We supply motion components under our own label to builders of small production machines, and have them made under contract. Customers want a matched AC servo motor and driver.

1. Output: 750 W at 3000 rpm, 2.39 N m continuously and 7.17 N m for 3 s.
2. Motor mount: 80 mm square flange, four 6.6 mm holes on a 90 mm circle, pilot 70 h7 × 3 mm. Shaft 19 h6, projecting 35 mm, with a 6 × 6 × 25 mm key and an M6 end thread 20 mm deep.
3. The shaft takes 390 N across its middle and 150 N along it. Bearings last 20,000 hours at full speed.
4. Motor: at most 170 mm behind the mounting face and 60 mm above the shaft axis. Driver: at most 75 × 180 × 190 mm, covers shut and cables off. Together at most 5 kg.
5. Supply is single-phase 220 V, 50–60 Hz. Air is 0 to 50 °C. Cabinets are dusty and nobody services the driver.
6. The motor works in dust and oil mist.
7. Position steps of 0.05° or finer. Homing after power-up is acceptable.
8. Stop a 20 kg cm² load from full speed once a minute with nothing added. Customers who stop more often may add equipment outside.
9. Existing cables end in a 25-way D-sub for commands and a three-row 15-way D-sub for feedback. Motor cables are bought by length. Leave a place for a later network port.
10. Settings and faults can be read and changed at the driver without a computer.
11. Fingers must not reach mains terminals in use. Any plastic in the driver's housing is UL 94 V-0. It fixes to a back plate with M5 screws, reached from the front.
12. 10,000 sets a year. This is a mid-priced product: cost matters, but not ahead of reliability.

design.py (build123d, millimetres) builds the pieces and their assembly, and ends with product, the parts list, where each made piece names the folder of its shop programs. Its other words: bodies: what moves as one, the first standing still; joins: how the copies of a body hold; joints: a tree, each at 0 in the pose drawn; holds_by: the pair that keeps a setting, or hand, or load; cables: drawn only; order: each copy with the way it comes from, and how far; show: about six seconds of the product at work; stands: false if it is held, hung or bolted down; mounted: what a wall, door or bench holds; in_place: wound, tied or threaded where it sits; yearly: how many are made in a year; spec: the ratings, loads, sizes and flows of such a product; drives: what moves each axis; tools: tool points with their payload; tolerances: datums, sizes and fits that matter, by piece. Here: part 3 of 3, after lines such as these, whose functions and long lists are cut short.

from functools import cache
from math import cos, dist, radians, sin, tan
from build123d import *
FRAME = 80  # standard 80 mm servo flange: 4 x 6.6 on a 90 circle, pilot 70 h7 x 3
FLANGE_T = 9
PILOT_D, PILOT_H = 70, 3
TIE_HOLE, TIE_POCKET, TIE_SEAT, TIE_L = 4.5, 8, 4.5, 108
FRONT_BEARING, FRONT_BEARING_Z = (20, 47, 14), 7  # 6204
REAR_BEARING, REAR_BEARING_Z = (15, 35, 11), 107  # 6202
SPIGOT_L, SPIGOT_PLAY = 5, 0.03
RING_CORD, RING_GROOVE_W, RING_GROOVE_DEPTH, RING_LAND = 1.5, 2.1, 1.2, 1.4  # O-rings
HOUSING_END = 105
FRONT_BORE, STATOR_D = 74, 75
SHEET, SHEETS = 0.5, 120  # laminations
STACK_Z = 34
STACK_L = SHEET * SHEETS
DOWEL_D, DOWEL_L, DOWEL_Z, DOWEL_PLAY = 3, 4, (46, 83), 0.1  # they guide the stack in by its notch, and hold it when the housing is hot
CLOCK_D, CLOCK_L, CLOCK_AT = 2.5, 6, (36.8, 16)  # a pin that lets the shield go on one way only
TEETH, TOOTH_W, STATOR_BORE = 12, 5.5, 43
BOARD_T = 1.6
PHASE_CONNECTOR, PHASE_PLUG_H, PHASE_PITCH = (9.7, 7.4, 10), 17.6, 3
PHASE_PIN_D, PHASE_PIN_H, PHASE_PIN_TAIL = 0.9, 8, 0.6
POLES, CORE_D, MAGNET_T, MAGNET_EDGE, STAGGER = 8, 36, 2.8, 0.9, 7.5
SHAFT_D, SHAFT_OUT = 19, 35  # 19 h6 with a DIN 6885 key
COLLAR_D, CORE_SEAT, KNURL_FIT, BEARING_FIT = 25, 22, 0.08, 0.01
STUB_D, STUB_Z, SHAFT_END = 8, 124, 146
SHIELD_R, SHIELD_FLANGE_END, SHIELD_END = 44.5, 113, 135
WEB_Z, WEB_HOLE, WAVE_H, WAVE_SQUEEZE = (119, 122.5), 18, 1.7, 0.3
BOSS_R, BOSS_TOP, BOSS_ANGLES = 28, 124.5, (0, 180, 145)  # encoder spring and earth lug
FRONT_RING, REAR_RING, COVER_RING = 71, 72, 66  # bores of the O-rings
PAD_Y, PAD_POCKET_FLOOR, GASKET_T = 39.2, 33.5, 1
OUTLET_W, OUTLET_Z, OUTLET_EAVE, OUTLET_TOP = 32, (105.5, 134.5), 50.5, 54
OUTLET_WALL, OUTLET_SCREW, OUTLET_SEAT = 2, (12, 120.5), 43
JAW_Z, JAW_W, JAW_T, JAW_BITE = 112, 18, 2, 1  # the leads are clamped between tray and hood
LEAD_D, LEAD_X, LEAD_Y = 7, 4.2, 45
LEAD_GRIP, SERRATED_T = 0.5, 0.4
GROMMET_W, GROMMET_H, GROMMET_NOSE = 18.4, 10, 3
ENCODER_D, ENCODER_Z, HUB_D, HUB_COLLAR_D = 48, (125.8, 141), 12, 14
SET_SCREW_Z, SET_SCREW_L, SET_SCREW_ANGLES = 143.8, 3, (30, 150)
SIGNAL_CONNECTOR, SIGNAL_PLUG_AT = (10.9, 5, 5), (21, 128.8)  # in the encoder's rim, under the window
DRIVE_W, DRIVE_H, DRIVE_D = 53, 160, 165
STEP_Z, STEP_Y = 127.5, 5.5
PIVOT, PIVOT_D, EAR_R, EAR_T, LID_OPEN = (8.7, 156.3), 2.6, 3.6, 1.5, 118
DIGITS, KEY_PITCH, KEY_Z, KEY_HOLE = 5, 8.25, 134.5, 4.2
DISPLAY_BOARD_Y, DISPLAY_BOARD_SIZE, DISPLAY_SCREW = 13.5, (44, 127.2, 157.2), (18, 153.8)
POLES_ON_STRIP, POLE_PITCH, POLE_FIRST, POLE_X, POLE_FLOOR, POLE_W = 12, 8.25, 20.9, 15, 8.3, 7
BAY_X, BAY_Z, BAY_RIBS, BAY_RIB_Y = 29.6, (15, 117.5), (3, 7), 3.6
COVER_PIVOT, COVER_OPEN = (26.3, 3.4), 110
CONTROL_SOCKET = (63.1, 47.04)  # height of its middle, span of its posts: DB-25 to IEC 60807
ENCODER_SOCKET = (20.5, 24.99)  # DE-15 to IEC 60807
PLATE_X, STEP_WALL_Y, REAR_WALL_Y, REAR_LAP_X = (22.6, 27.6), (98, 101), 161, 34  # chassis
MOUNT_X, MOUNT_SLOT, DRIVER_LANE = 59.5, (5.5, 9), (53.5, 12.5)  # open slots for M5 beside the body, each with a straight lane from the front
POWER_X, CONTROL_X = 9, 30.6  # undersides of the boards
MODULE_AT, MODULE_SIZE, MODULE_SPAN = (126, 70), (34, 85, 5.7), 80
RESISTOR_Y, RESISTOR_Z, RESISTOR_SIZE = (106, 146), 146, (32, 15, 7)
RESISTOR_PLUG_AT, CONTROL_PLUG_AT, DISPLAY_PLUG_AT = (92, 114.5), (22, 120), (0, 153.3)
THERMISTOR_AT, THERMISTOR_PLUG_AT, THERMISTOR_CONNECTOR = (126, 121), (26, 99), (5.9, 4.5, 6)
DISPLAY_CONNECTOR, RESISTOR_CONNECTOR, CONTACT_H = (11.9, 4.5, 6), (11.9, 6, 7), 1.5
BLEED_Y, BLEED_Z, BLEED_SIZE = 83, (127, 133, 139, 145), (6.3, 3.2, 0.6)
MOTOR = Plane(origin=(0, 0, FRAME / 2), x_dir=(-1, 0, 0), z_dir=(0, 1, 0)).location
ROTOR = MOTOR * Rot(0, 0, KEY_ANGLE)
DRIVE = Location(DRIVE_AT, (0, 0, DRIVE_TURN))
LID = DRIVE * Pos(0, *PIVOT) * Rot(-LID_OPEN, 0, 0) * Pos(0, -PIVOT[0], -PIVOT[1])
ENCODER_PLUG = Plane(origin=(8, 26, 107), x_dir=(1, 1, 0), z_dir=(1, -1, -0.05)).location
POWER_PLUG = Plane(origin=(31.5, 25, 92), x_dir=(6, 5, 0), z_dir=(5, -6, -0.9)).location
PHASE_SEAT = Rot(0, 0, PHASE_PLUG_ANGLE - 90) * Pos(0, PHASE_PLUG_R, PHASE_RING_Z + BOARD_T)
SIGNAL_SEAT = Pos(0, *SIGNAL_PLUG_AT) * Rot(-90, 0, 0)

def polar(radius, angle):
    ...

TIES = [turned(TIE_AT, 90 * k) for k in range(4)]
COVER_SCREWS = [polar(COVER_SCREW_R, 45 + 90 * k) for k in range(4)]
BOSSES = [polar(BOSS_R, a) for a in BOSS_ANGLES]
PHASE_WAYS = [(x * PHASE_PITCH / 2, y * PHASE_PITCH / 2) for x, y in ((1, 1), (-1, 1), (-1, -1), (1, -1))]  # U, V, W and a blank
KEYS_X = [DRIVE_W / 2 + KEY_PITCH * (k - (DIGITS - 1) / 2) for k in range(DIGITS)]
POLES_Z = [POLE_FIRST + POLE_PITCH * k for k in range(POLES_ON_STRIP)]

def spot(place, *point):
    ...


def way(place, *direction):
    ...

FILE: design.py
def copies(name, count, first=1):
    return [f"{name}-{k}" for k in range(first, first + count)]


def put(names, direction=None, travel=None):
    step = {"put": [names] if isinstance(names, str) else names}
    return step | {"from": direction, "travel": travel} if direction else step


def joined(names, to, how):
    return [[name, to, how] for name in names]


def made(folder, material, finish, **more):
    return {"folder": folder, "material": material, "finish": finish, **more}


def bought(name, material, finish, grams, **more):
    return {"bought": name, "material": material, "finish": finish, "grams": grams, **more}


def thread(male, d, start, end, pitch=None):
    return {"male": male, "d": d, "pitch": pitch or {3: 0.5, 4: 0.7, 6: 1}[d], "from": list(start), "to": list(end)}


def standoff(height, grams):
    threads = [thread(True, 3, (0, 0, 0), (0, 0, -5)), thread(False, 3, (0, 0, height), (0, 0, height - 6))]
    return bought(f"male-female hexagon standoff M3 x {height} + 5, 5.5 across flats, brass", "brass", "brass", grams, threads=threads)


def jack_threads(span):
    return [thread(False, 2.85, (x, 0, -0.8), (x, 0, -6.8), 0.635) for x in (-span / 2, span / 2)]


def cable(d, finish, place, points, first=None, last=None):
    """A cable through points that are given in a place's coordinates."""
    spots = [Vector(*spot(place, *p)) for p in points]
    ways = [(spots[min(k + 1, len(spots) - 1)] - p).normalized() if k == 0 else (p - spots[k - 1]).normalized() if k == len(spots) - 1
            else ((spots[k + 1] - p).normalized() + (p - spots[k - 1]).normalized()).normalized() for k, p in enumerate(spots)]
    ways[0], ways[-1] = Vector(*way(place, *first)) if first else ways[0], Vector(*way(place, *last)) if last else ways[-1]
    return {"d": d, "finish": finish, "through": [["frame", [round(v, 2) for v in p], [round(v, 3) for v in w.normalized()]] for p, w in zip(spots, ways)]}


FORE, AFT, ABOVE = [0, -1, 0], [0, 1, 0], [0, 0, 1]
LEFT, RIGHT, FRONT, REAR = (way(DRIVE, *v) for v in ((-1, 0, 0), (1, 0, 0), (0, -1, 0), (0, 1, 0)))
STATOR_SHEETS, ROTOR_SHEETS = copies("Stator lamination", SHEETS), copies("Rotor lamination", SHEETS)
COILS, MAGNETS, LINERS, WEDGES = copies("Stator coil", TEETH), copies("Rotor magnet", 2 * POLES), copies("Slot liner", TEETH), copies("Slot wedge", TEETH)
LEAD_START = JAW_Z + 3.5  # the jackets end behind the clamp
PHASE_ROUTES = [  # from the power lead over the tray and down through the window
    [(1.6 - LEAD_X, LEAD_Y - 0.6, LEAD_START), (-1.4, 44.2, 121.5), (-1.2, 41, 125.2), (-1.4, 33, 125.3), (-3, 29.8, 125.4), (-5.3, 28, 124.6)],
    [(-LEAD_X, LEAD_Y - 1.8, LEAD_START), (-3.6, 43.6, 121.5), (-3.5, 41, 125.3), (-3.6, 32.5, 125.6), (-5.6, 29.4, 126.4), (-8.3, 27.3, 125.2)],
    [(-1.6 - LEAD_X, LEAD_Y, LEAD_START), (-4.6, 46, 122), (-4.3, 43.5, 127), (-4.2, PAD_Y, 127.7), (-4.1, 32, 127.7), (-5.2, 29.3, 128.2), (-7.2, 26.4, 128), (-8, 24.4, 125.4)]]
ROOM = Location()
ENCODER_NAME = "incremental shaft encoder 48 mm, 2500 lines with index and UVW tracks, 5 V, through bore 8, with ring spring and 15-way socket"
DISPLAY_NAME = "LED display, five digits of seven segments, 7.4 high, common anode, surface mount"
PHASE_SOCKET_NAME = "shrouded header, 2 x 2 ways, 3 mm pitch, 600 V 13 A, for 150 C"
PHASE_PINS = copies("Phase pin", len(PHASE_WAYS))
SWITCH_NAME = "tactile switch 6 x 6 x 9.5, through-hole, 1.6 N"
CONTROL_SOCKET_NAME, ENCODER_SOCKET_NAME = "D-sub socket DB-25, right angle, for boards", "D-sub socket DE-15, three rows, right angle, for boards"
DARK, SMOKED = "#1d1e27 plastic", "#2a2825 clear plastic"

product = {
    "name": "AC servo motor 750 W with its drive",
    "yearly": 10000,
    "pieces": {
        "Housing": made("housing", "aluminium 6063-T6", "bright aluminium", inside="black paint"),  # anodised black, with its ridges brushed bright
        "Front flange": made("front_flange", "aluminium A380", "bright aluminium", inside="black paint"),  # painted black but for its turned faces
        "Rear shield": made("rear_shield", "aluminium A380", "black paint", threads=[
            *[thread(False, 4, (x, y, HOUSING_END), (x, y, SHIELD_FLANGE_END)) for x, y in TIES],
            *[thread(False, 3, (x, y, BOSS_TOP), (x, y, WEB_Z[0])) for x, y in BOSSES],
            *[thread(False, 3, (x, y, SHIELD_END), (x, y, SHIELD_END - 8)) for x, y in COVER_SCREWS],
            *[thread(False, 3, (x, PAD_Y, OUTLET_SCREW[1]), (x, PAD_Y - 7, OUTLET_SCREW[1])) for x in (-OUTLET_SCREW[0], OUTLET_SCREW[0])]]),
        "Encoder cover": made("encoder_cover", "PA6-GF30", "black plastic"),
        "Cable outlet": made("cable_outlet", "PA6-GF30 V0", "black plastic"),
        "Lead grommet": made("lead_grommet", "rubber NBR", "black rubber"),
        "Outlet gasket": made("outlet_gasket", "rubber NBR", "black rubber"),
        "Lead tray": made("lead_tray", "PA6-GF30 V0", "black plastic"),
        "Nameplate": made("nameplate", "PET", "#d4d7dc plastic"),
        "Stator lamination": made("stator_lamination", "electrical steel M400-50A", "grey steel"),
        "Stator dowel": {"bought": f"ISO2338 {DOWEL_D}x{DOWEL_L}"},
        "Shield dowel": {"bought": f"ISO2338 {CLOCK_D}x{CLOCK_L}"},
        "Slot liner": made("slot_liner", "PET", "white plastic"),
        "Slot wedge": made("slot_wedge", "PET", "white plastic"),
        "End insulator": made("end_insulator", "PBT-GF30 V0", "black plastic"),
        "Stator coil": bought("enamelled copper wire 0.425, class F, 134 turns wound on the tooth and impregnated with resin", "copper", "copper", 26),
        "Phase ring": made("phase_ring", "FR4", "green"),
        "Phase socket": bought(PHASE_SOCKET_NAME, "LCP", "black plastic", 0.6),
        "Phase pin": bought(PHASE_SOCKET_NAME, "copper, tinned", "tin", 0.05),
        "Phase plug": bought("latching crimp plug, 2 x 2 ways, 3 mm pitch, 600 V 13 A, for 150 C, keyed", "LCP", "black plastic", 1),
        "Shaft": made("shaft", "steel C45", "bright steel"),
        "Key": bought("parallel key DIN6885 A 6 x 6 x 25, steel C45", "steel C45", "bright steel", 6.7),
        "Rotor lamination": made("rotor_lamination", "electrical steel M400-50A", "grey steel"),
        "Rotor magnet": bought("NdFeB arc magnet N38SH, crowned, 13.4 x 2.8 x 30, nickel plated", "NdFeB", "nickel", 6.7),
        "Rotor band": bought("glass fibre banding tape in epoxy, 0.2 thick", "glass fibre", "#c9b77a plastic", 2.9),
        "Balance ring": made("balance_ring", "aluminium 5052-H32", "aluminium"),
        "Front bearing inner": {"bought": "BEARING 6204"},
        "Front bearing outer": {"bought": "BEARING 6204"},
        "Rear bearing inner": {"bought": "BEARING 6202"},
        "Rear bearing outer": {"bought": "BEARING 6202"},
        "Bore circlip": bought("bore circlip DIN 472 47 x 1.75, groove 49.5 x 1.85", "spring steel", "blackened spring steel", 6.5, flexible=True),
        "Shaft circlip": bought("shaft circlip DIN 471 20 x 1.2, groove 19 x 1.3", "spring steel", "blackened spring steel", 1.3, flexible=True),
        "Wave washer": bought("wave spring washer for bearing 6202, 34.6 x 29 x 0.4, 3 high when free, 60 N at 1.7", "spring steel", "bright steel", 0.9, flexible=True),
        "Shaft seal": bought("rotary shaft seal 20 x 35 x 7, type AS, nbr", "rubber", "black rubber", 10),
        "Front O-ring": {"bought": f"ORING {FRONT_RING}x1.5"},
        "Rear O-ring": {"bought": f"ORING {REAR_RING}x1.5"},
        "Cover O-ring": {"bought": f"ORING {COVER_RING}x1.5"},
        "Tie screw, thread lock": bought(f"socket head tie bolt M4 x {TIE_L}, class 8.8, threaded 25", "steel", "zinc steel", 11.7, threads=[thread(True, 4, (0, 0, 25 - TIE_L), (0, 0, -TIE_L))]),
        "Encoder body": bought(ENCODER_NAME, "aluminium", "#22252a plastic", 70),
        "Encoder hub": bought(ENCODER_NAME, "stainless steel", "bright steel", 12,
                              threads=[thread(False, 3, (*polar(HUB_COLLAR_D / 2, a), SET_SCREW_Z), (*polar(STUB_D / 2, a), SET_SCREW_Z)) for a in SET_SCREW_ANGLES]),
        "Encoder screw, thread lock": {"bought": f"ISO4026 M3x{SET_SCREW_L}"},
        "Signal plug": bought("crimp plug, 2 x 8 ways, 1 mm pitch, keyed", "PA6", "white plastic", 0.2),
        "Spring screw, thread lock": {"bought": "ISO7045 M3x6", "finish": "zinc steel"},
        "Serrated washer": bought("serrated lock washer M3, DIN 6798 A, 3.2 x 6 x 0.4", "spring steel", "zinc steel", 0.06),
        "Earth lug": bought("bare crimp ring terminal M3, 0.5-1.5 mm2", "copper, tinned", "tin", 0.4),
        "Pan screw": {"bought": "ISO7045 M3x6", "finish": "zinc steel"},
        "Cover screw, thread lock": {"bought": "ISO4762 M3x8", "finish": "zinc steel"},
        "Encoder plug": bought("latching plug, 15 ways, 4.14 pitch, with backshell", "PA6", "black plastic", 11),
        "Power plug": bought("latching plug, 4 ways, 4.14 pitch, 600 V 9 A, with backshell", "PA6", "black plastic", 6),
        "Chassis": made("chassis", "aluminium 6063-T6", "black anodised aluminium"),
        "Case": made("case", "PC-ABS V0", DARK),
        "Bezel": made("bezel", "PC-ABS V0", DARK),
        "Lid": made("lid", "PC V0", SMOKED, flexible=True),  # stiff, but for the spring of its ears and its catch
        "Terminal cover": made("terminal_cover", "PC V0", SMOKED, flexible=True),  # stiff, but for its clips and fingers
        "Earth bracket": made("earth_bracket", "aluminium A380", "aluminium"),
        "Bracket screw": {"bought": "ISO7045 M3x8", "finish": "zinc steel"},
        "Insulating sheet": made("insulating_sheet", "PC V0", "black plastic"),
        "Wall sheet": made("wall_sheet", "PC V0", "black plastic"),
        "Power board": made("power_board", "FR4", "green"),
        "Control board": made("control_board", "FR4", "green"),
        "Display board": made("display_board", "FR4", "green"),
        "Terminal strip": bought("barrier terminal strip, 12 poles, 8.25 pitch, right angle, 400 V DC 20 A", "PBT", "black plastic", 55,
                                 threads=[thread(False, 3, (POLE_X, POLE_FLOOR, z), (POLE_X, POLE_FLOOR + 8, z)) for z in POLES_Z]),
        "Terminal screw": bought("terminal screw M3 x 7 with captive square washer", "steel", "nickel", 0.9, threads=[thread(True, 3, (0, 0, -0.8), (0, 0, -7))]),
        "Brake link": bought("insulated terminal link with two forks for M3, 8.25 pitch, 1.5 mm2", "copper, tinned", "black plastic", 1.3),
        "Power module": bought("intelligent power module 600 V 30 A with rectifier, brake switch, inverter, and short-circuit and overheat trips, inputs active high, 85 x 34", "epoxy", "black plastic", 40),
        "Thermal paste": bought("thermal paste, 2 W/mK, stencilled 0.1 thick", "silicone", "white plastic", 0.7),
        "Module screw": bought("pan head screw M4 x 14 with captive spring and plain washers", "steel", "zinc steel", 2.8, threads=[thread(True, 4, (0, 0, -0.5), (0, 0, -12.5))]),
        "Thermistor": bought("NTC thermistor 10 k, insulated in a ring lug M3, with leads", "copper, tinned", "tin", 0.5),
        "Thermistor socket": bought("shrouded header, 2 ways, 2 mm pitch", "PA6", "white plastic", 0.15),
        "Thermistor plug": bought("crimp plug, 2 ways, 2 mm pitch, keyed", "PA6", "white plastic", 0.15),
        "Bus capacitor": bought("snap-in electrolytic capacitor 470 uF 400 V, 105 C, 30 x 35, ripple 2.1 A at 105 C and 3.7 A at 70 C", "aluminium", "#20242e plastic", 38),
        "Braking resistor": bought("aluminium-clad braking resistor 50 ohm 30 W with thermal fuse", "aluminium", "aluminium", 14),
        "Bleed resistor": bought("thick-film chip resistor 33 k 1%, 1 W, 200 V, 6.3 x 3.2", "epoxy", "black plastic", 0.04),
        "Charge lamp": bought("red LED 3 mm in a right-angle holder, high efficiency, lens 4 above the board", "epoxy", "red plastic", 0.3),
        "Light pipe": bought("press-in light pipe 3 x 14, clear PC, UL 94 V-0", "PC V0", "#e4e0e0 clear plastic", 0.14),
        "Resistor socket": bought("shrouded header, 2 ways, 7.92 pitch, 10 A", "PA6", "white plastic", 0.7),
        "Resistor plug": bought("crimp plug, 2 ways, 7.92 pitch, 10 A, keyed", "PA6", "white plastic", 0.6),
        "Pin header": bought("stacking pin header 2 x 8, 2.54 pitch, 17 high", "PBT", "black plastic", 1.9),
        "Pin socket": bought("pin socket 2 x 8, 2.54 pitch", "PBT", "black plastic", 1.4),
        "Control socket shell": bought(CONTROL_SOCKET_NAME, "steel", "nickel", 5),
        "Control socket body": bought(CONTROL_SOCKET_NAME, "PBT", "black plastic", 11, threads=jack_threads(CONTROL_SOCKET[1])),
        "Encoder socket shell": bought(ENCODER_SOCKET_NAME, "steel", "nickel", 3),
        "Encoder socket body": bought(ENCODER_SOCKET_NAME, "PBT", "black plastic", 6, threads=jack_threads(ENCODER_SOCKET[1])),
        "Jack post": bought("D-sub jack post 4-40 UNC, 4.8 long", "brass", "nickel", 0.8, threads=[thread(True, 2.85, (0, 0, 0), (0, 0, -5), 0.635)]),
        "Display socket": bought("shrouded header, 5 ways, 2 mm pitch", "PA6", "white plastic", 0.3),
        "Display plug": bought("crimp plug, 5 ways, 2 mm pitch, keyed", "PA6", "white plastic", 0.3),
        "Display reflector": bought(DISPLAY_NAME, "PPO", "black plastic", 1.2),
        "Display lens": bought(DISPLAY_NAME, "epoxy", "#c4c4c8 plastic", 2.8),
        "Key switch": bought(SWITCH_NAME, "PA6", "black plastic", 0.25),
        "Key button": bought(SWITCH_NAME, "POM", "black plastic", 0.09),
        "Display screw": {"bought": "TAPPING 2.2x6.5"},
        "Rear standoff": standoff(12, 2.6),
        "Control standoff": standoff(15, 3.3),
        "Power standoff": standoff(20, 4.4),
        "Case screw": {"bought": "ISO10642 M3x6"},
        "Earth washer": {"bought": "ISO7089 M4", "finish": "nickel"},
        "Earth spring washer": bought("spring lock washer M4, DIN 127 B, 4.1 x 7.6 x 0.9", "zinc steel", "nickel", 0.2),
        "Earth screw": {"bought": "ISO7045 M4x8", "finish": "nickel"},
        "Rating label": made("rating_label", "PET", "#e4e7e8 plastic"),
        "Serial label": made("serial_label", "PET", "#b9c0cc plastic"),
        "Test label": made("test_label", "PET", "#e4e7e8 plastic"),
        "Model label": made("model_label", "PET", "#e4e7e8 plastic"),
    },
    "bodies": {
        "frame": ["Housing-1"],
        "rotor": ["Shaft-1", "Key-1", *ROTOR_SHEETS, *MAGNETS, "Rotor band-1", *copies("Balance ring", 2), "Front bearing inner-1", "Rear bearing inner-1", "Shaft circlip-1",
                  "Encoder hub-1", *copies("Encoder screw, thread lock", 2)],
        "lid": ["Lid-1"],
        "terminal cover": ["Terminal cover-1"],
        **{f"key {k + 1}": [name] for k, name in enumerate(copies("Key button", DIGITS))},
    },
    "joins": [
        *[[a, b, "glue"] for stack in (STATOR_SHEETS, ROTOR_SHEETS) for a, b in zip(stack, stack[1:])],  # bonding varnish
        *joined([*STATOR_SHEETS, *copies("Stator dowel", 2), "Shield dowel-1"], "Housing-1", "press"),
        *joined([*ROTOR_SHEETS, *copies("Balance ring", 2), "Key-1", "Front bearing inner-1", "Rear bearing inner-1"], "Shaft-1", "press"),
        *joined([*MAGNETS, *copies("Balance ring", 2)], "Rotor band-1", "glue"),  # the same resin bonds the magnets to the core, between its ribs
        *[[name, end, "tie"] for name in COILS for end in copies("End insulator", 2)],
        *joined([*COILS, "Phase socket-1", *PHASE_PINS], "Phase ring-1", "solder"),
        *[[liner, name, "glue"] for names in (COILS, WEDGES) for liner, name in zip(LINERS, names)],  # the impregnating resin
        ["Phase ring-1", "End insulator-2", "glue"],  # the same resin
        ["Shaft seal-1", "Front flange-1", "press"],
        ["Bore circlip-1", "Front flange-1", "snap"],
        ["Shaft circlip-1", "Shaft-1", "snap"],
        ["Nameplate-1", "Housing-1", "glue"],
        ["Bezel-1", "Case-1", "snap"],
        ["Bezel-1", "Chassis-1", "snap"],
        ["Light pipe-1", "Bezel-1", "press"],
        *joined(["Insulating sheet-1", "Wall sheet-1"], "Chassis-1", "glue"),
        *joined(["Terminal strip-1", "Power module-1", *copies("Bus capacitor", 2), "Resistor socket-1", "Pin header-1", "Charge lamp-1", *copies("Bleed resistor", len(BLEED_Z))], "Power board-1", "solder"),
        *joined(["Control socket body-1", "Encoder socket body-1", "Pin socket-1", "Display socket-2", "Thermistor socket-1"], "Control board-1", "solder"),
        *joined(copies("Bus capacitor", 2), "Power board-1", "glue"),  # bedded in silicone
        *joined(["Display reflector-1", *copies("Key switch", DIGITS), "Display socket-1"], "Display board-1", "solder"),
        ["Resistor plug-1", "Resistor socket-1", "press"],  # the plugs hold by their contacts and detents, and pull out by hand
        *[[f"Display plug-{k}", f"Display socket-{k}", "press"] for k in (1, 2)],
        ["Thermistor plug-1", "Thermistor socket-1", "press"],
        ["Phase plug-1", "Phase socket-1", "press"],
        ["Signal plug-1", "Encoder body-1", "press"],
        *joined(["Rating label-1", "Serial label-1", "Test label-1"], "Case-1", "glue"),
        ["Model label-1", "Bezel-1", "glue"],
    ],
    "joints": [
        {"name": "shaft", "type": "hinge", "on": "frame", "moves": "rotor", "at": spot(MOTOR, 0, 0, FRONT_BEARING_Z + FRONT_BEARING[2] / 2), "axis": FORE},
        {"name": "lid", "type": "hinge", "on": "frame", "moves": "lid", "at": spot(DRIVE, DRIVE_W / 2, *PIVOT), "axis": RIGHT, "range": [0, LID_OPEN], "holds_by": ["Lid-1", "Bezel-1"]},
        {"name": "terminal cover", "type": "hinge", "on": "frame", "moves": "terminal cover", "at": spot(DRIVE, *COVER_PIVOT, sum(BAY_Z) / 2), "axis": ABOVE, "range": [0, COVER_OPEN],
         "holds_by": ["Terminal cover-1", "Bezel-1"]},  # it meets the bezel at 95, and its clips give the rest
        *[{"name": f"key {k + 1}", "type": "slide", "on": "frame", "moves": f"key {k + 1}", "at": spot(DRIVE, x, STEP_Y, KEY_Z), "axis": REAR, "range": [0, 0.25]} for k, x in enumerate(KEYS_X)],
    ],
    "drives": [{"joint": "shaft", "by": ["Stator coil-1", "Rotor magnet-1"], "rated": 2.39, "peak": 7.17, "speed": 18000, "brake": False}],  # all coils and magnets drive
    "tools": [{"on": "Shaft-1", "at": spot(MOTOR, 0, 0, -SHAFT_OUT / 2), "payload_kg": 40}],  # the radial load that the shaft is rated for
    # Rails. Mains: 220 V, 50-60 Hz, 7 A, through the machine's breaker and stop contactor to L1 and L2 (or L1 to L3) of the terminal strip, then two T10A fuses and two varistors.
    # Earth: from the two M4 screws through the bracket to the chassis, and by a core of the power lead to the lug in the motor's rear shield.
    # DC bus: 311 V, 3 A, from the module's rectifier through the inrush resistor and its relay to the two capacitors. A linear optocoupler reads it for the logic.
    #   Three bleed resistors and the charge lamp lie in series across the capacitors, and the fourth resistor across the lamp.
    # 12 V, 0.85 A, isolated: a mains converter on the power board, fed from L1C and L2C through a T1A fuse. From it, 15 V, 66 mA, at bus potential for the gates and that optocoupler, and 5 V, 1 A, for the logic.
    # 3.3 V, 0.3 A: a regulator on each of the two large boards.
    # Motor: the module's inverter, from U, V, W of the strip by an extension cable (sold by length) to the power plug, the lead, the phase plug and the phase ring.
    #   4.5 A rms rated; peak torque takes 13.5 A rms cold and 15 A warm (21 A crest), for 3 s. The plugs' ratings are continuous. The sensors read 30 A, and a shunt trips the module at 32 A.
    # Heat: 28 W at rated load into 1.2 K/W of fins, 84 C at 50 C ambient. A thermistor on the plate, by two wires to the control board, derates the drive at 90 C and stops it at 95.
    # Encoder: 5 V, 0.2 A, and six line receivers, from the DE-15 socket by an extension cable to the encoder plug, its lead and the signal plug. A line driver passes A, B and Z on to the DB-25.
    # Braking resistor: from P to D by two wires, and by the link to B, the module's brake switch, 8 A in pulses. For a resistor outside, from P to B, the link comes out.
    # Display and keys: 5 V and two data lines, by a flat cable.
    # Stop: the machine's button opens the contactor and the enable input of the DB-25 socket. The motor has no brake and the drive no fan.
    "cables": [
        cable(LEAD_D, "black rubber", ROOM, [spot(MOTOR, LEAD_X, LEAD_Y, LEAD_START), spot(MOTOR, LEAD_X, LEAD_Y, OUTLET_Z[0] - GROMMET_NOSE), (-6, 90, 96), (-5, 76, 106), (1, 55, 103), (16, 28, 95), (31, 11, 86),
                                             (25, -3, 84), (6, -7, 80), (-4, 6, 89), (1, 33, 93), (8, 58, 106), (3, 69, 119), (-10, 66, 125), (-26, 50, 118), (-20, 35, 109), (-4, 34, 107),
                                             spot(ENCODER_PLUG, 0, 0, 0), spot(ENCODER_PLUG, 0, 0, 7)], FORE),
        cable(LEAD_D, "black rubber", ROOM, [spot(MOTOR, -LEAD_X, LEAD_Y, LEAD_START), spot(MOTOR, -LEAD_X, LEAD_Y, OUTLET_Z[0] - GROMMET_NOSE), (2, 91, 96), (6, 82, 109), (2, 78, 121), (-10, 73, 122),
                                             (-21, 60, 113), (-18, 47, 103), (-4, 41, 100), (14, 38, 99), spot(POWER_PLUG, 0, 0, 0), spot(POWER_PLUG, 0, 0, 7)], FORE),
        cable(0.9, "black plastic", ROOM, [(7.6, 58, 139), (3.6, 56, 129.5), (0, 52, 121), (-3, 42, 114), (-8, 30, 109), (-8.5, 30, 98), (-4, 41, 94.5), (-3, 48, 107), (1, 51, 121), (11, 50, 127), (21.6, 48, 131)]),  # a twist tie
        *[cable(1.6, colour, MOTOR, [*route, *[spot(PHASE_SEAT, *contact, h) for h in (PHASE_PLUG_H, PHASE_CONNECTOR[2] + 2, PHASE_PIN_H)]], (0, 0, 1), (0, 0, -1))
          for colour, contact, route in zip(("red plastic", "blue plastic", "black plastic"), PHASE_WAYS, PHASE_ROUTES)],
        cable(1.6, "green plastic", MOTOR, [(-LEAD_X, LEAD_Y + 1.8, LEAD_START), (-3.4, 48.5, 123), (-3, 46, 128.8), (-3, PAD_Y, 129.8), (-3.2, 32.5, 129.8), (-5.2, 29.6, 130), (-9, 28.2, 129.6), (-13.2, 25.8, 127.4),
                                            (-16.6, 22.4, BOSS_TOP + SERRATED_T + 1.65)], (0, 0, 1)),
        cable(3.2, "black plastic", MOTOR, [(LEAD_X, LEAD_Y, LEAD_START), (3.2, 46.5, 121), (2.2, 45, 126.5), (1.8, PAD_Y, SIGNAL_PLUG_AT[1]), (1, 33, SIGNAL_PLUG_AT[1]), spot(SIGNAL_SEAT, 0, 0, SIGNAL_CONNECTOR[2] + 2)],
              (0, 0, 1), (0, -1, 0)),

        *[cable(1.8, "white plastic", DRIVE, [(PLATE_X[0] - 5, RESISTOR_Y[0] + 4, RESISTOR_Z + side * 5), (18, 100, 147.5 + side * 2.5), (23, 94.5, 147.5 + side * 2.5), (31 + side * 2, 93, 140 + side * 3),
                                              (32 + side * 2, RESISTOR_PLUG_AT[0], 126), *[(x, RESISTOR_PLUG_AT[0], RESISTOR_PLUG_AT[1] - side * 3.8) for x in (27, 20, POWER_X + BOARD_T + CONTACT_H)]],
                (0, -1, 0), (-1, 0, 0)) for side in (-1, 1)],
        *[cable(1, "black plastic", DRIVE, [(PLATE_X[0] - 1.65, THERMISTOR_AT[0] - 9, THERMISTOR_AT[1] + side / 2), *[(x, y, z + side * 0.6) for x, y, z in ((19.5, 106, 123), (20.5, 96, 125), (26, 86, 124), (35, 73, 121), (42, 60, 114), (44, 42, 104))],
                                            *[(CONTROL_X + BOARD_T + h, THERMISTOR_PLUG_AT[0] + side + shift, THERMISTOR_PLUG_AT[1] + side * shift / 4) for h, shift in ((12.5, 3), (8.5, 0), (5, 0), (CONTACT_H, 0))]],
                (0, -1, 0), (-1, 0, 0)) for side in (-1, 1)],
        # a flat cable of five cores, with slack to lay the bezel aside
        cable(1.2, "grey plastic", DRIVE, [*[(DRIVE_W / 2 - DISPLAY_PLUG_AT[0], DISPLAY_BOARD_Y + BOARD_T + h, DISPLAY_PLUG_AT[1]) for h in (CONTACT_H, 6, DISPLAY_CONNECTOR[2] + 3)], (33, 28, 154), (39, 48, 152),
                                           (41, 57, 144), (43, 47, 135), (45, 30, 130), (46, CONTROL_PLUG_AT[0] + 1, CONTROL_PLUG_AT[1] + 4),
                                           *[(CONTROL_X + BOARD_T + h, *CONTROL_PLUG_AT) for h in (DISPLAY_CONNECTOR[2] + 3, 6, CONTACT_H)]], (0, 1, 0), (-1, 0, 0)),
    ],
    "order": [
        put("Chassis-1"),
        put("Insulating sheet-1", LEFT, 20),
        put("Wall sheet-1", FRONT, 15),
        put("Thermal paste-1", LEFT, 10),
        put([*copies("Control standoff", 3), *copies("Rear standoff", 2), "Power module-1", "Braking resistor-1", "Thermistor-1"], LEFT, 40),
        put([*copies("Module screw", 2), *copies("Pan screw", 3, 7)], LEFT, 30),
        {"group": "control board", "steps": [
            put("Control board-1"),
            put(["Control socket body-1", "Control socket shell-1"], RIGHT, 20),
            put(["Encoder socket body-1", "Encoder socket shell-1"], RIGHT, 20),
            put(copies("Jack post", 4), FRONT, 15),
            put(["Display socket-2", "Thermistor socket-1"], RIGHT, 15),
            put(["Display plug-2", "Thermistor plug-1"], RIGHT, 15),
            put("Pin socket-1", LEFT, 15)]},
        put("@control board", LEFT, 40),
        put(copies("Power standoff", 3), LEFT, 30),
        put("Earth bracket-1", LEFT, 30),
        put(copies("Serrated washer", 2, 2), LEFT, 20),
        put(copies("Bracket screw", 2), LEFT, 20),
        {"group": "power board", "steps": [
            put("Power board-1"),
            put(["Terminal strip-1", *copies("Bus capacitor", 2), "Resistor socket-1", "Pin header-1", "Charge lamp-1", *copies("Bleed resistor", len(BLEED_Z))], RIGHT, 40),
            put(copies("Terminal screw", POLES_ON_STRIP), FRONT, 15)]},
        put("@power board", LEFT, 50),
        put(copies("Pan screw", 5, 2), LEFT, 30),  # only now are the module's pins soldered, so that they bear no strain
        {"put": ["Resistor plug-1"], "path": [way(DRIVE, 14, 0, 0), way(DRIVE, 0, 0, 55)]},
        put("Case-1", LEFT, 60),
        put(copies("Case screw", 2), REAR, 15),
        {"group": "display board", "steps": [
            put("Display board-1"),
            put(["Display reflector-1", "Display lens-1"], FRONT, 15),
            *[put([f"Key switch-{k}", f"Key button-{k}"], FRONT, 15) for k in range(1, DIGITS + 1)],
            put("Display socket-1", REAR, 15),
            put("Display plug-1", REAR, 15)]},
        {"group": "bezel", "steps": [put("Bezel-1"), put("Light pipe-1", FRONT, 20), put("@display board", REAR, 30), put(copies("Display screw", 2), REAR, 20), put("Model label-1", FRONT, 10)]},
        put("@bezel", FRONT, 35),
        put("Lid-1", way(LID, 0, -1, 0), 20),
        put("Brake link-1", LEFT, 25),
        put("Terminal cover-1", FRONT, 15),
        *[put(copies(name, 2), FRONT, 15) for name in ("Earth washer", "Earth spring washer", "Earth screw")],
        put(["Rating label-1", "Serial label-1", "Test label-1"], LEFT, 10),
        {"group": "stator", "steps": [
            put(STATOR_SHEETS[0]),
            *[put(name, AFT, 5) for name in STATOR_SHEETS[1:]],
            put(LINERS, AFT, 70),
            put("End insulator-1", FORE, 10),
            put("End insulator-2", AFT, 10),
            {"put": COILS, "in_place": "wound"},
            put(WEDGES, AFT, 75),
            {"group": "phase ring", "steps": [put("Phase ring-1"), put(["Phase socket-1", *PHASE_PINS], AFT, 15)]},
            put("@phase ring", AFT, 10)]},  # then the stator is impregnated under vacuum with class F resin, its socket capped, and baked and flash tested
        {"group": "rotor", "steps": [
            put("Shaft-1"),
            *[put(name, AFT, 110) for name in ("Balance ring-1", *ROTOR_SHEETS)],
            *[put(name, way(ROTOR, *polar(1, k * 360 / POLES + STAGGER * (k // POLES)), 0), 10) for k, name in enumerate(MAGNETS)],
            put("Balance ring-2", AFT, 50),
            {"put": ["Rotor band-1"], "in_place": "wound"},
            put(["Rear bearing inner-1", "Rear bearing outer-1"], AFT, 35)]},
        {"group": "front end", "steps": [
            put("Front flange-1"),
            put(["Front bearing inner-1", "Front bearing outer-1"], AFT, 25),
            put("Bore circlip-1", AFT, 10),
            put("Front O-ring-1", AFT, 20),
            put("@rotor", AFT, 65),
            put("Shaft circlip-1", FORE, 45),
            put("Shaft seal-1", FORE, 45)]},
        {"group": "rear end", "steps": [put("Rear shield-1"), put("Rear O-ring-1", FORE, 10), put("Wave washer-1", FORE, 25)]},
        {"group": "motor", "steps": [
            put("Housing-1"),
            put(copies("Stator dowel", 2), ABOVE, 10),  # pressed flush
            put("Shield dowel-1", AFT, 10),
            put("@stator", AFT, 85),  # into the hot housing, with its notch on the dowels
            put("@front end", FORE, 135),
            put("@rear end", AFT, 45),
            put(copies("Tie screw, thread lock", 4), FORE, 120),
            put("Outlet gasket-1", ABOVE, 10),
            put("Lead tray-1", ABOVE, 15),
            put("Phase plug-1", AFT, 45),  # it and the earth lug have come in through the tray, on their cores
            put("Serrated washer-1", AFT, 25),
            put("Earth lug-1", AFT, 25),
            put("Pan screw-1", AFT, 30),
            put(["Encoder body-1", "Encoder hub-1"], AFT, 25),
            put(copies("Spring screw, thread lock", 2), AFT, 30),
            put("Signal plug-1", ABOVE, 25),
            # Phasing: direct current from U to V and W holds the rotor, the hub is turned to the edge of the U track and the index, and its screws are set.
            *[put(f"Encoder screw, thread lock-{k}", way(ROTOR, *polar(1, angle), 0), 10) for k, angle in enumerate(SET_SCREW_ANGLES, 1)],
            {"group": "cover", "steps": [put("Encoder cover-1"), put("Cover O-ring-1", FORE, 10)]},
            put("@cover", AFT, 20),
            put(copies("Cover screw, thread lock", 4), AFT, 25),
            put("Lead grommet-1", ABOVE, 15),
            put("Cable outlet-1", ABOVE, 20),
            put(copies("Cover screw, thread lock", 2, 5), ABOVE, 25),  # they shut the clamp on the two jackets
            put("Key-1", way(ROTOR, 1, 0, 0), 10),
            put("Nameplate-1", ABOVE, 10)]},
        put("@motor", [-1, 0, 0], 20),
        put(["Encoder plug-1", "Power plug-1"], ABOVE, 30),  # they are crimped to the leads before those go through the grommet
    ],
    "show": [
        {"move": {"key 5": 0.25}, "seconds": 0.3},
        {"move": {"key 5": 0, "shaft": 90}, "seconds": 0.7},
        {"move": {"shaft": -180}, "seconds": 1},
        {"move": {"shaft": 1440}, "seconds": 2.5, "steady": True},
        {"move": {"shaft": 1800, "lid": LID_OPEN}, "seconds": 1.5},
    ],
    "tolerances": {
        "Shaft": {"general": "ISO 2768-mK", "datums": [[COLLAR_D / 2 - 1, 0, FRONT_BEARING_Z + FRONT_BEARING[2]], [FRONT_BEARING[0] / 2, 0, FRONT_BEARING_Z + 7]],
                  "features": [{"at": [-SHAFT_D / 2, 0, -SHAFT_OUT / 2], "size": "h6", "position": 0.02, "ra": 0.8},
                               {"at": [FRONT_BEARING[0] / 2, 0, FRONT_BEARING_Z + 7], "size": "js6", "ra": 0.4},
                               {"at": [REAR_BEARING[0] / 2, 0, REAR_BEARING_Z + 5], "size": "js6", "position": 0.02, "ra": 0.4},
                               {"at": [(CORE_SEAT + KNURL_FIT) / 2, 0, STACK_Z + 5], "size": "js7", "position": 0.04},
                               {"at": [STUB_D / 2 - 0.01, 0, sum(ENCODER_Z) / 2], "size": "h6", "position": 0.02, "ra": 0.8},
                               {"at": [REAR_BEARING[0] / 2 + 1.2, 0, REAR_BEARING_Z], "place": 0.05}]},
        "Front flange": {"general": "ISO 2768-mK", "datums": [[0, FRAME / 2 - 2, 0], [PILOT_D / 2, 0, -PILOT_H / 2]],
                         "features": [{"at": [PILOT_D / 2, 0, -PILOT_H / 2], "size": "h7"},
                                      {"at": [FRONT_BEARING[1] / 2, 0, FRONT_BEARING_Z + 7], "size": "JS7", "position": 0.04, "ra": 0.8},
                                      {"at": [(FRONT_BORE - SPIGOT_PLAY) / 2, 0, FLANGE_T + RING_LAND / 2], "size": "h7", "position": 0.04},
                                      {"at": [0, FRAME / 2 - 1.5, FLANGE_T], "place": 0.05},
                                      {"at": [FRONT_BEARING[1] / 2 - 1.5, 0, FRONT_BEARING_Z], "place": 0.05}]},
        "Rear shield": {"general": "ISO 2768-mK", "datums": [[0, -FRAME / 2 + 1, HOUSING_END], [STATOR_D / 2, 0, HOUSING_END - RING_LAND / 2]],
                        "features": [{"at": [REAR_BEARING[1] / 2, 0, REAR_BEARING_Z + 5], "size": "H7", "position": 0.03, "ra": 0.8},
                                     {"at": [(STATOR_D - SPIGOT_PLAY) / 2, 0, HOUSING_END - RING_LAND / 2], "size": "h7"},
                                     {"at": [REAR_BEARING[1] / 2 - 1.5, 0, REAR_BEARING_Z + REAR_BEARING[2] + WAVE_H], "place": 0.05}]},
        "Housing": {"general": "ISO 2768-mK", "datums": [[0, FRAME / 2 - 1, HOUSING_END], [STATOR_D / 2, 0, STACK_Z + STACK_L / 2]],
                    "features": [{"at": [STATOR_D / 2, 0, STACK_Z + STACK_L / 2], "size": "H7"},
                                 {"at": [FRONT_BORE / 2, 0, FLANGE_T + SPIGOT_L / 2], "size": "H7", "position": 0.03},
                                 {"at": [0, FRAME / 2 - 1, FLANGE_T], "place": 0.05}]},
        "Chassis": {"general": "ISO 2768-mK", "datums": [[PLATE_X[0], *MODULE_AT], [MOUNT_X, DRIVE_D, DRIVE_H / 2]],
                    "features": [{"at": [PLATE_X[0], *MODULE_AT], "place": 0.025, "ra": 1.6}]},  # the module's seat is flat to 0.05
    },
    "stands": False,
    "mounted": ["Front flange-1", "Chassis-1"],
    "spec": {
        "grams": 4200,
        "volts": 220,
        "watts": 750,
        "rpm": 3000,
        "celsius": [0, 50],
        "mates": [["Front flange-1", "PCD 90"]],
        "loads": [{"on": "Shaft-1", "newtons": 390, "way": [0, 0, -1], "at": spot(MOTOR, 0, 0, -SHAFT_OUT / 2)},
                  {"on": "Shaft-1", "newtons": 150, "way": AFT, "at": spot(MOTOR, 0, 0, -SHAFT_OUT)}, {"joint": "shaft", "newton_metres": 7.17}],
    },
}
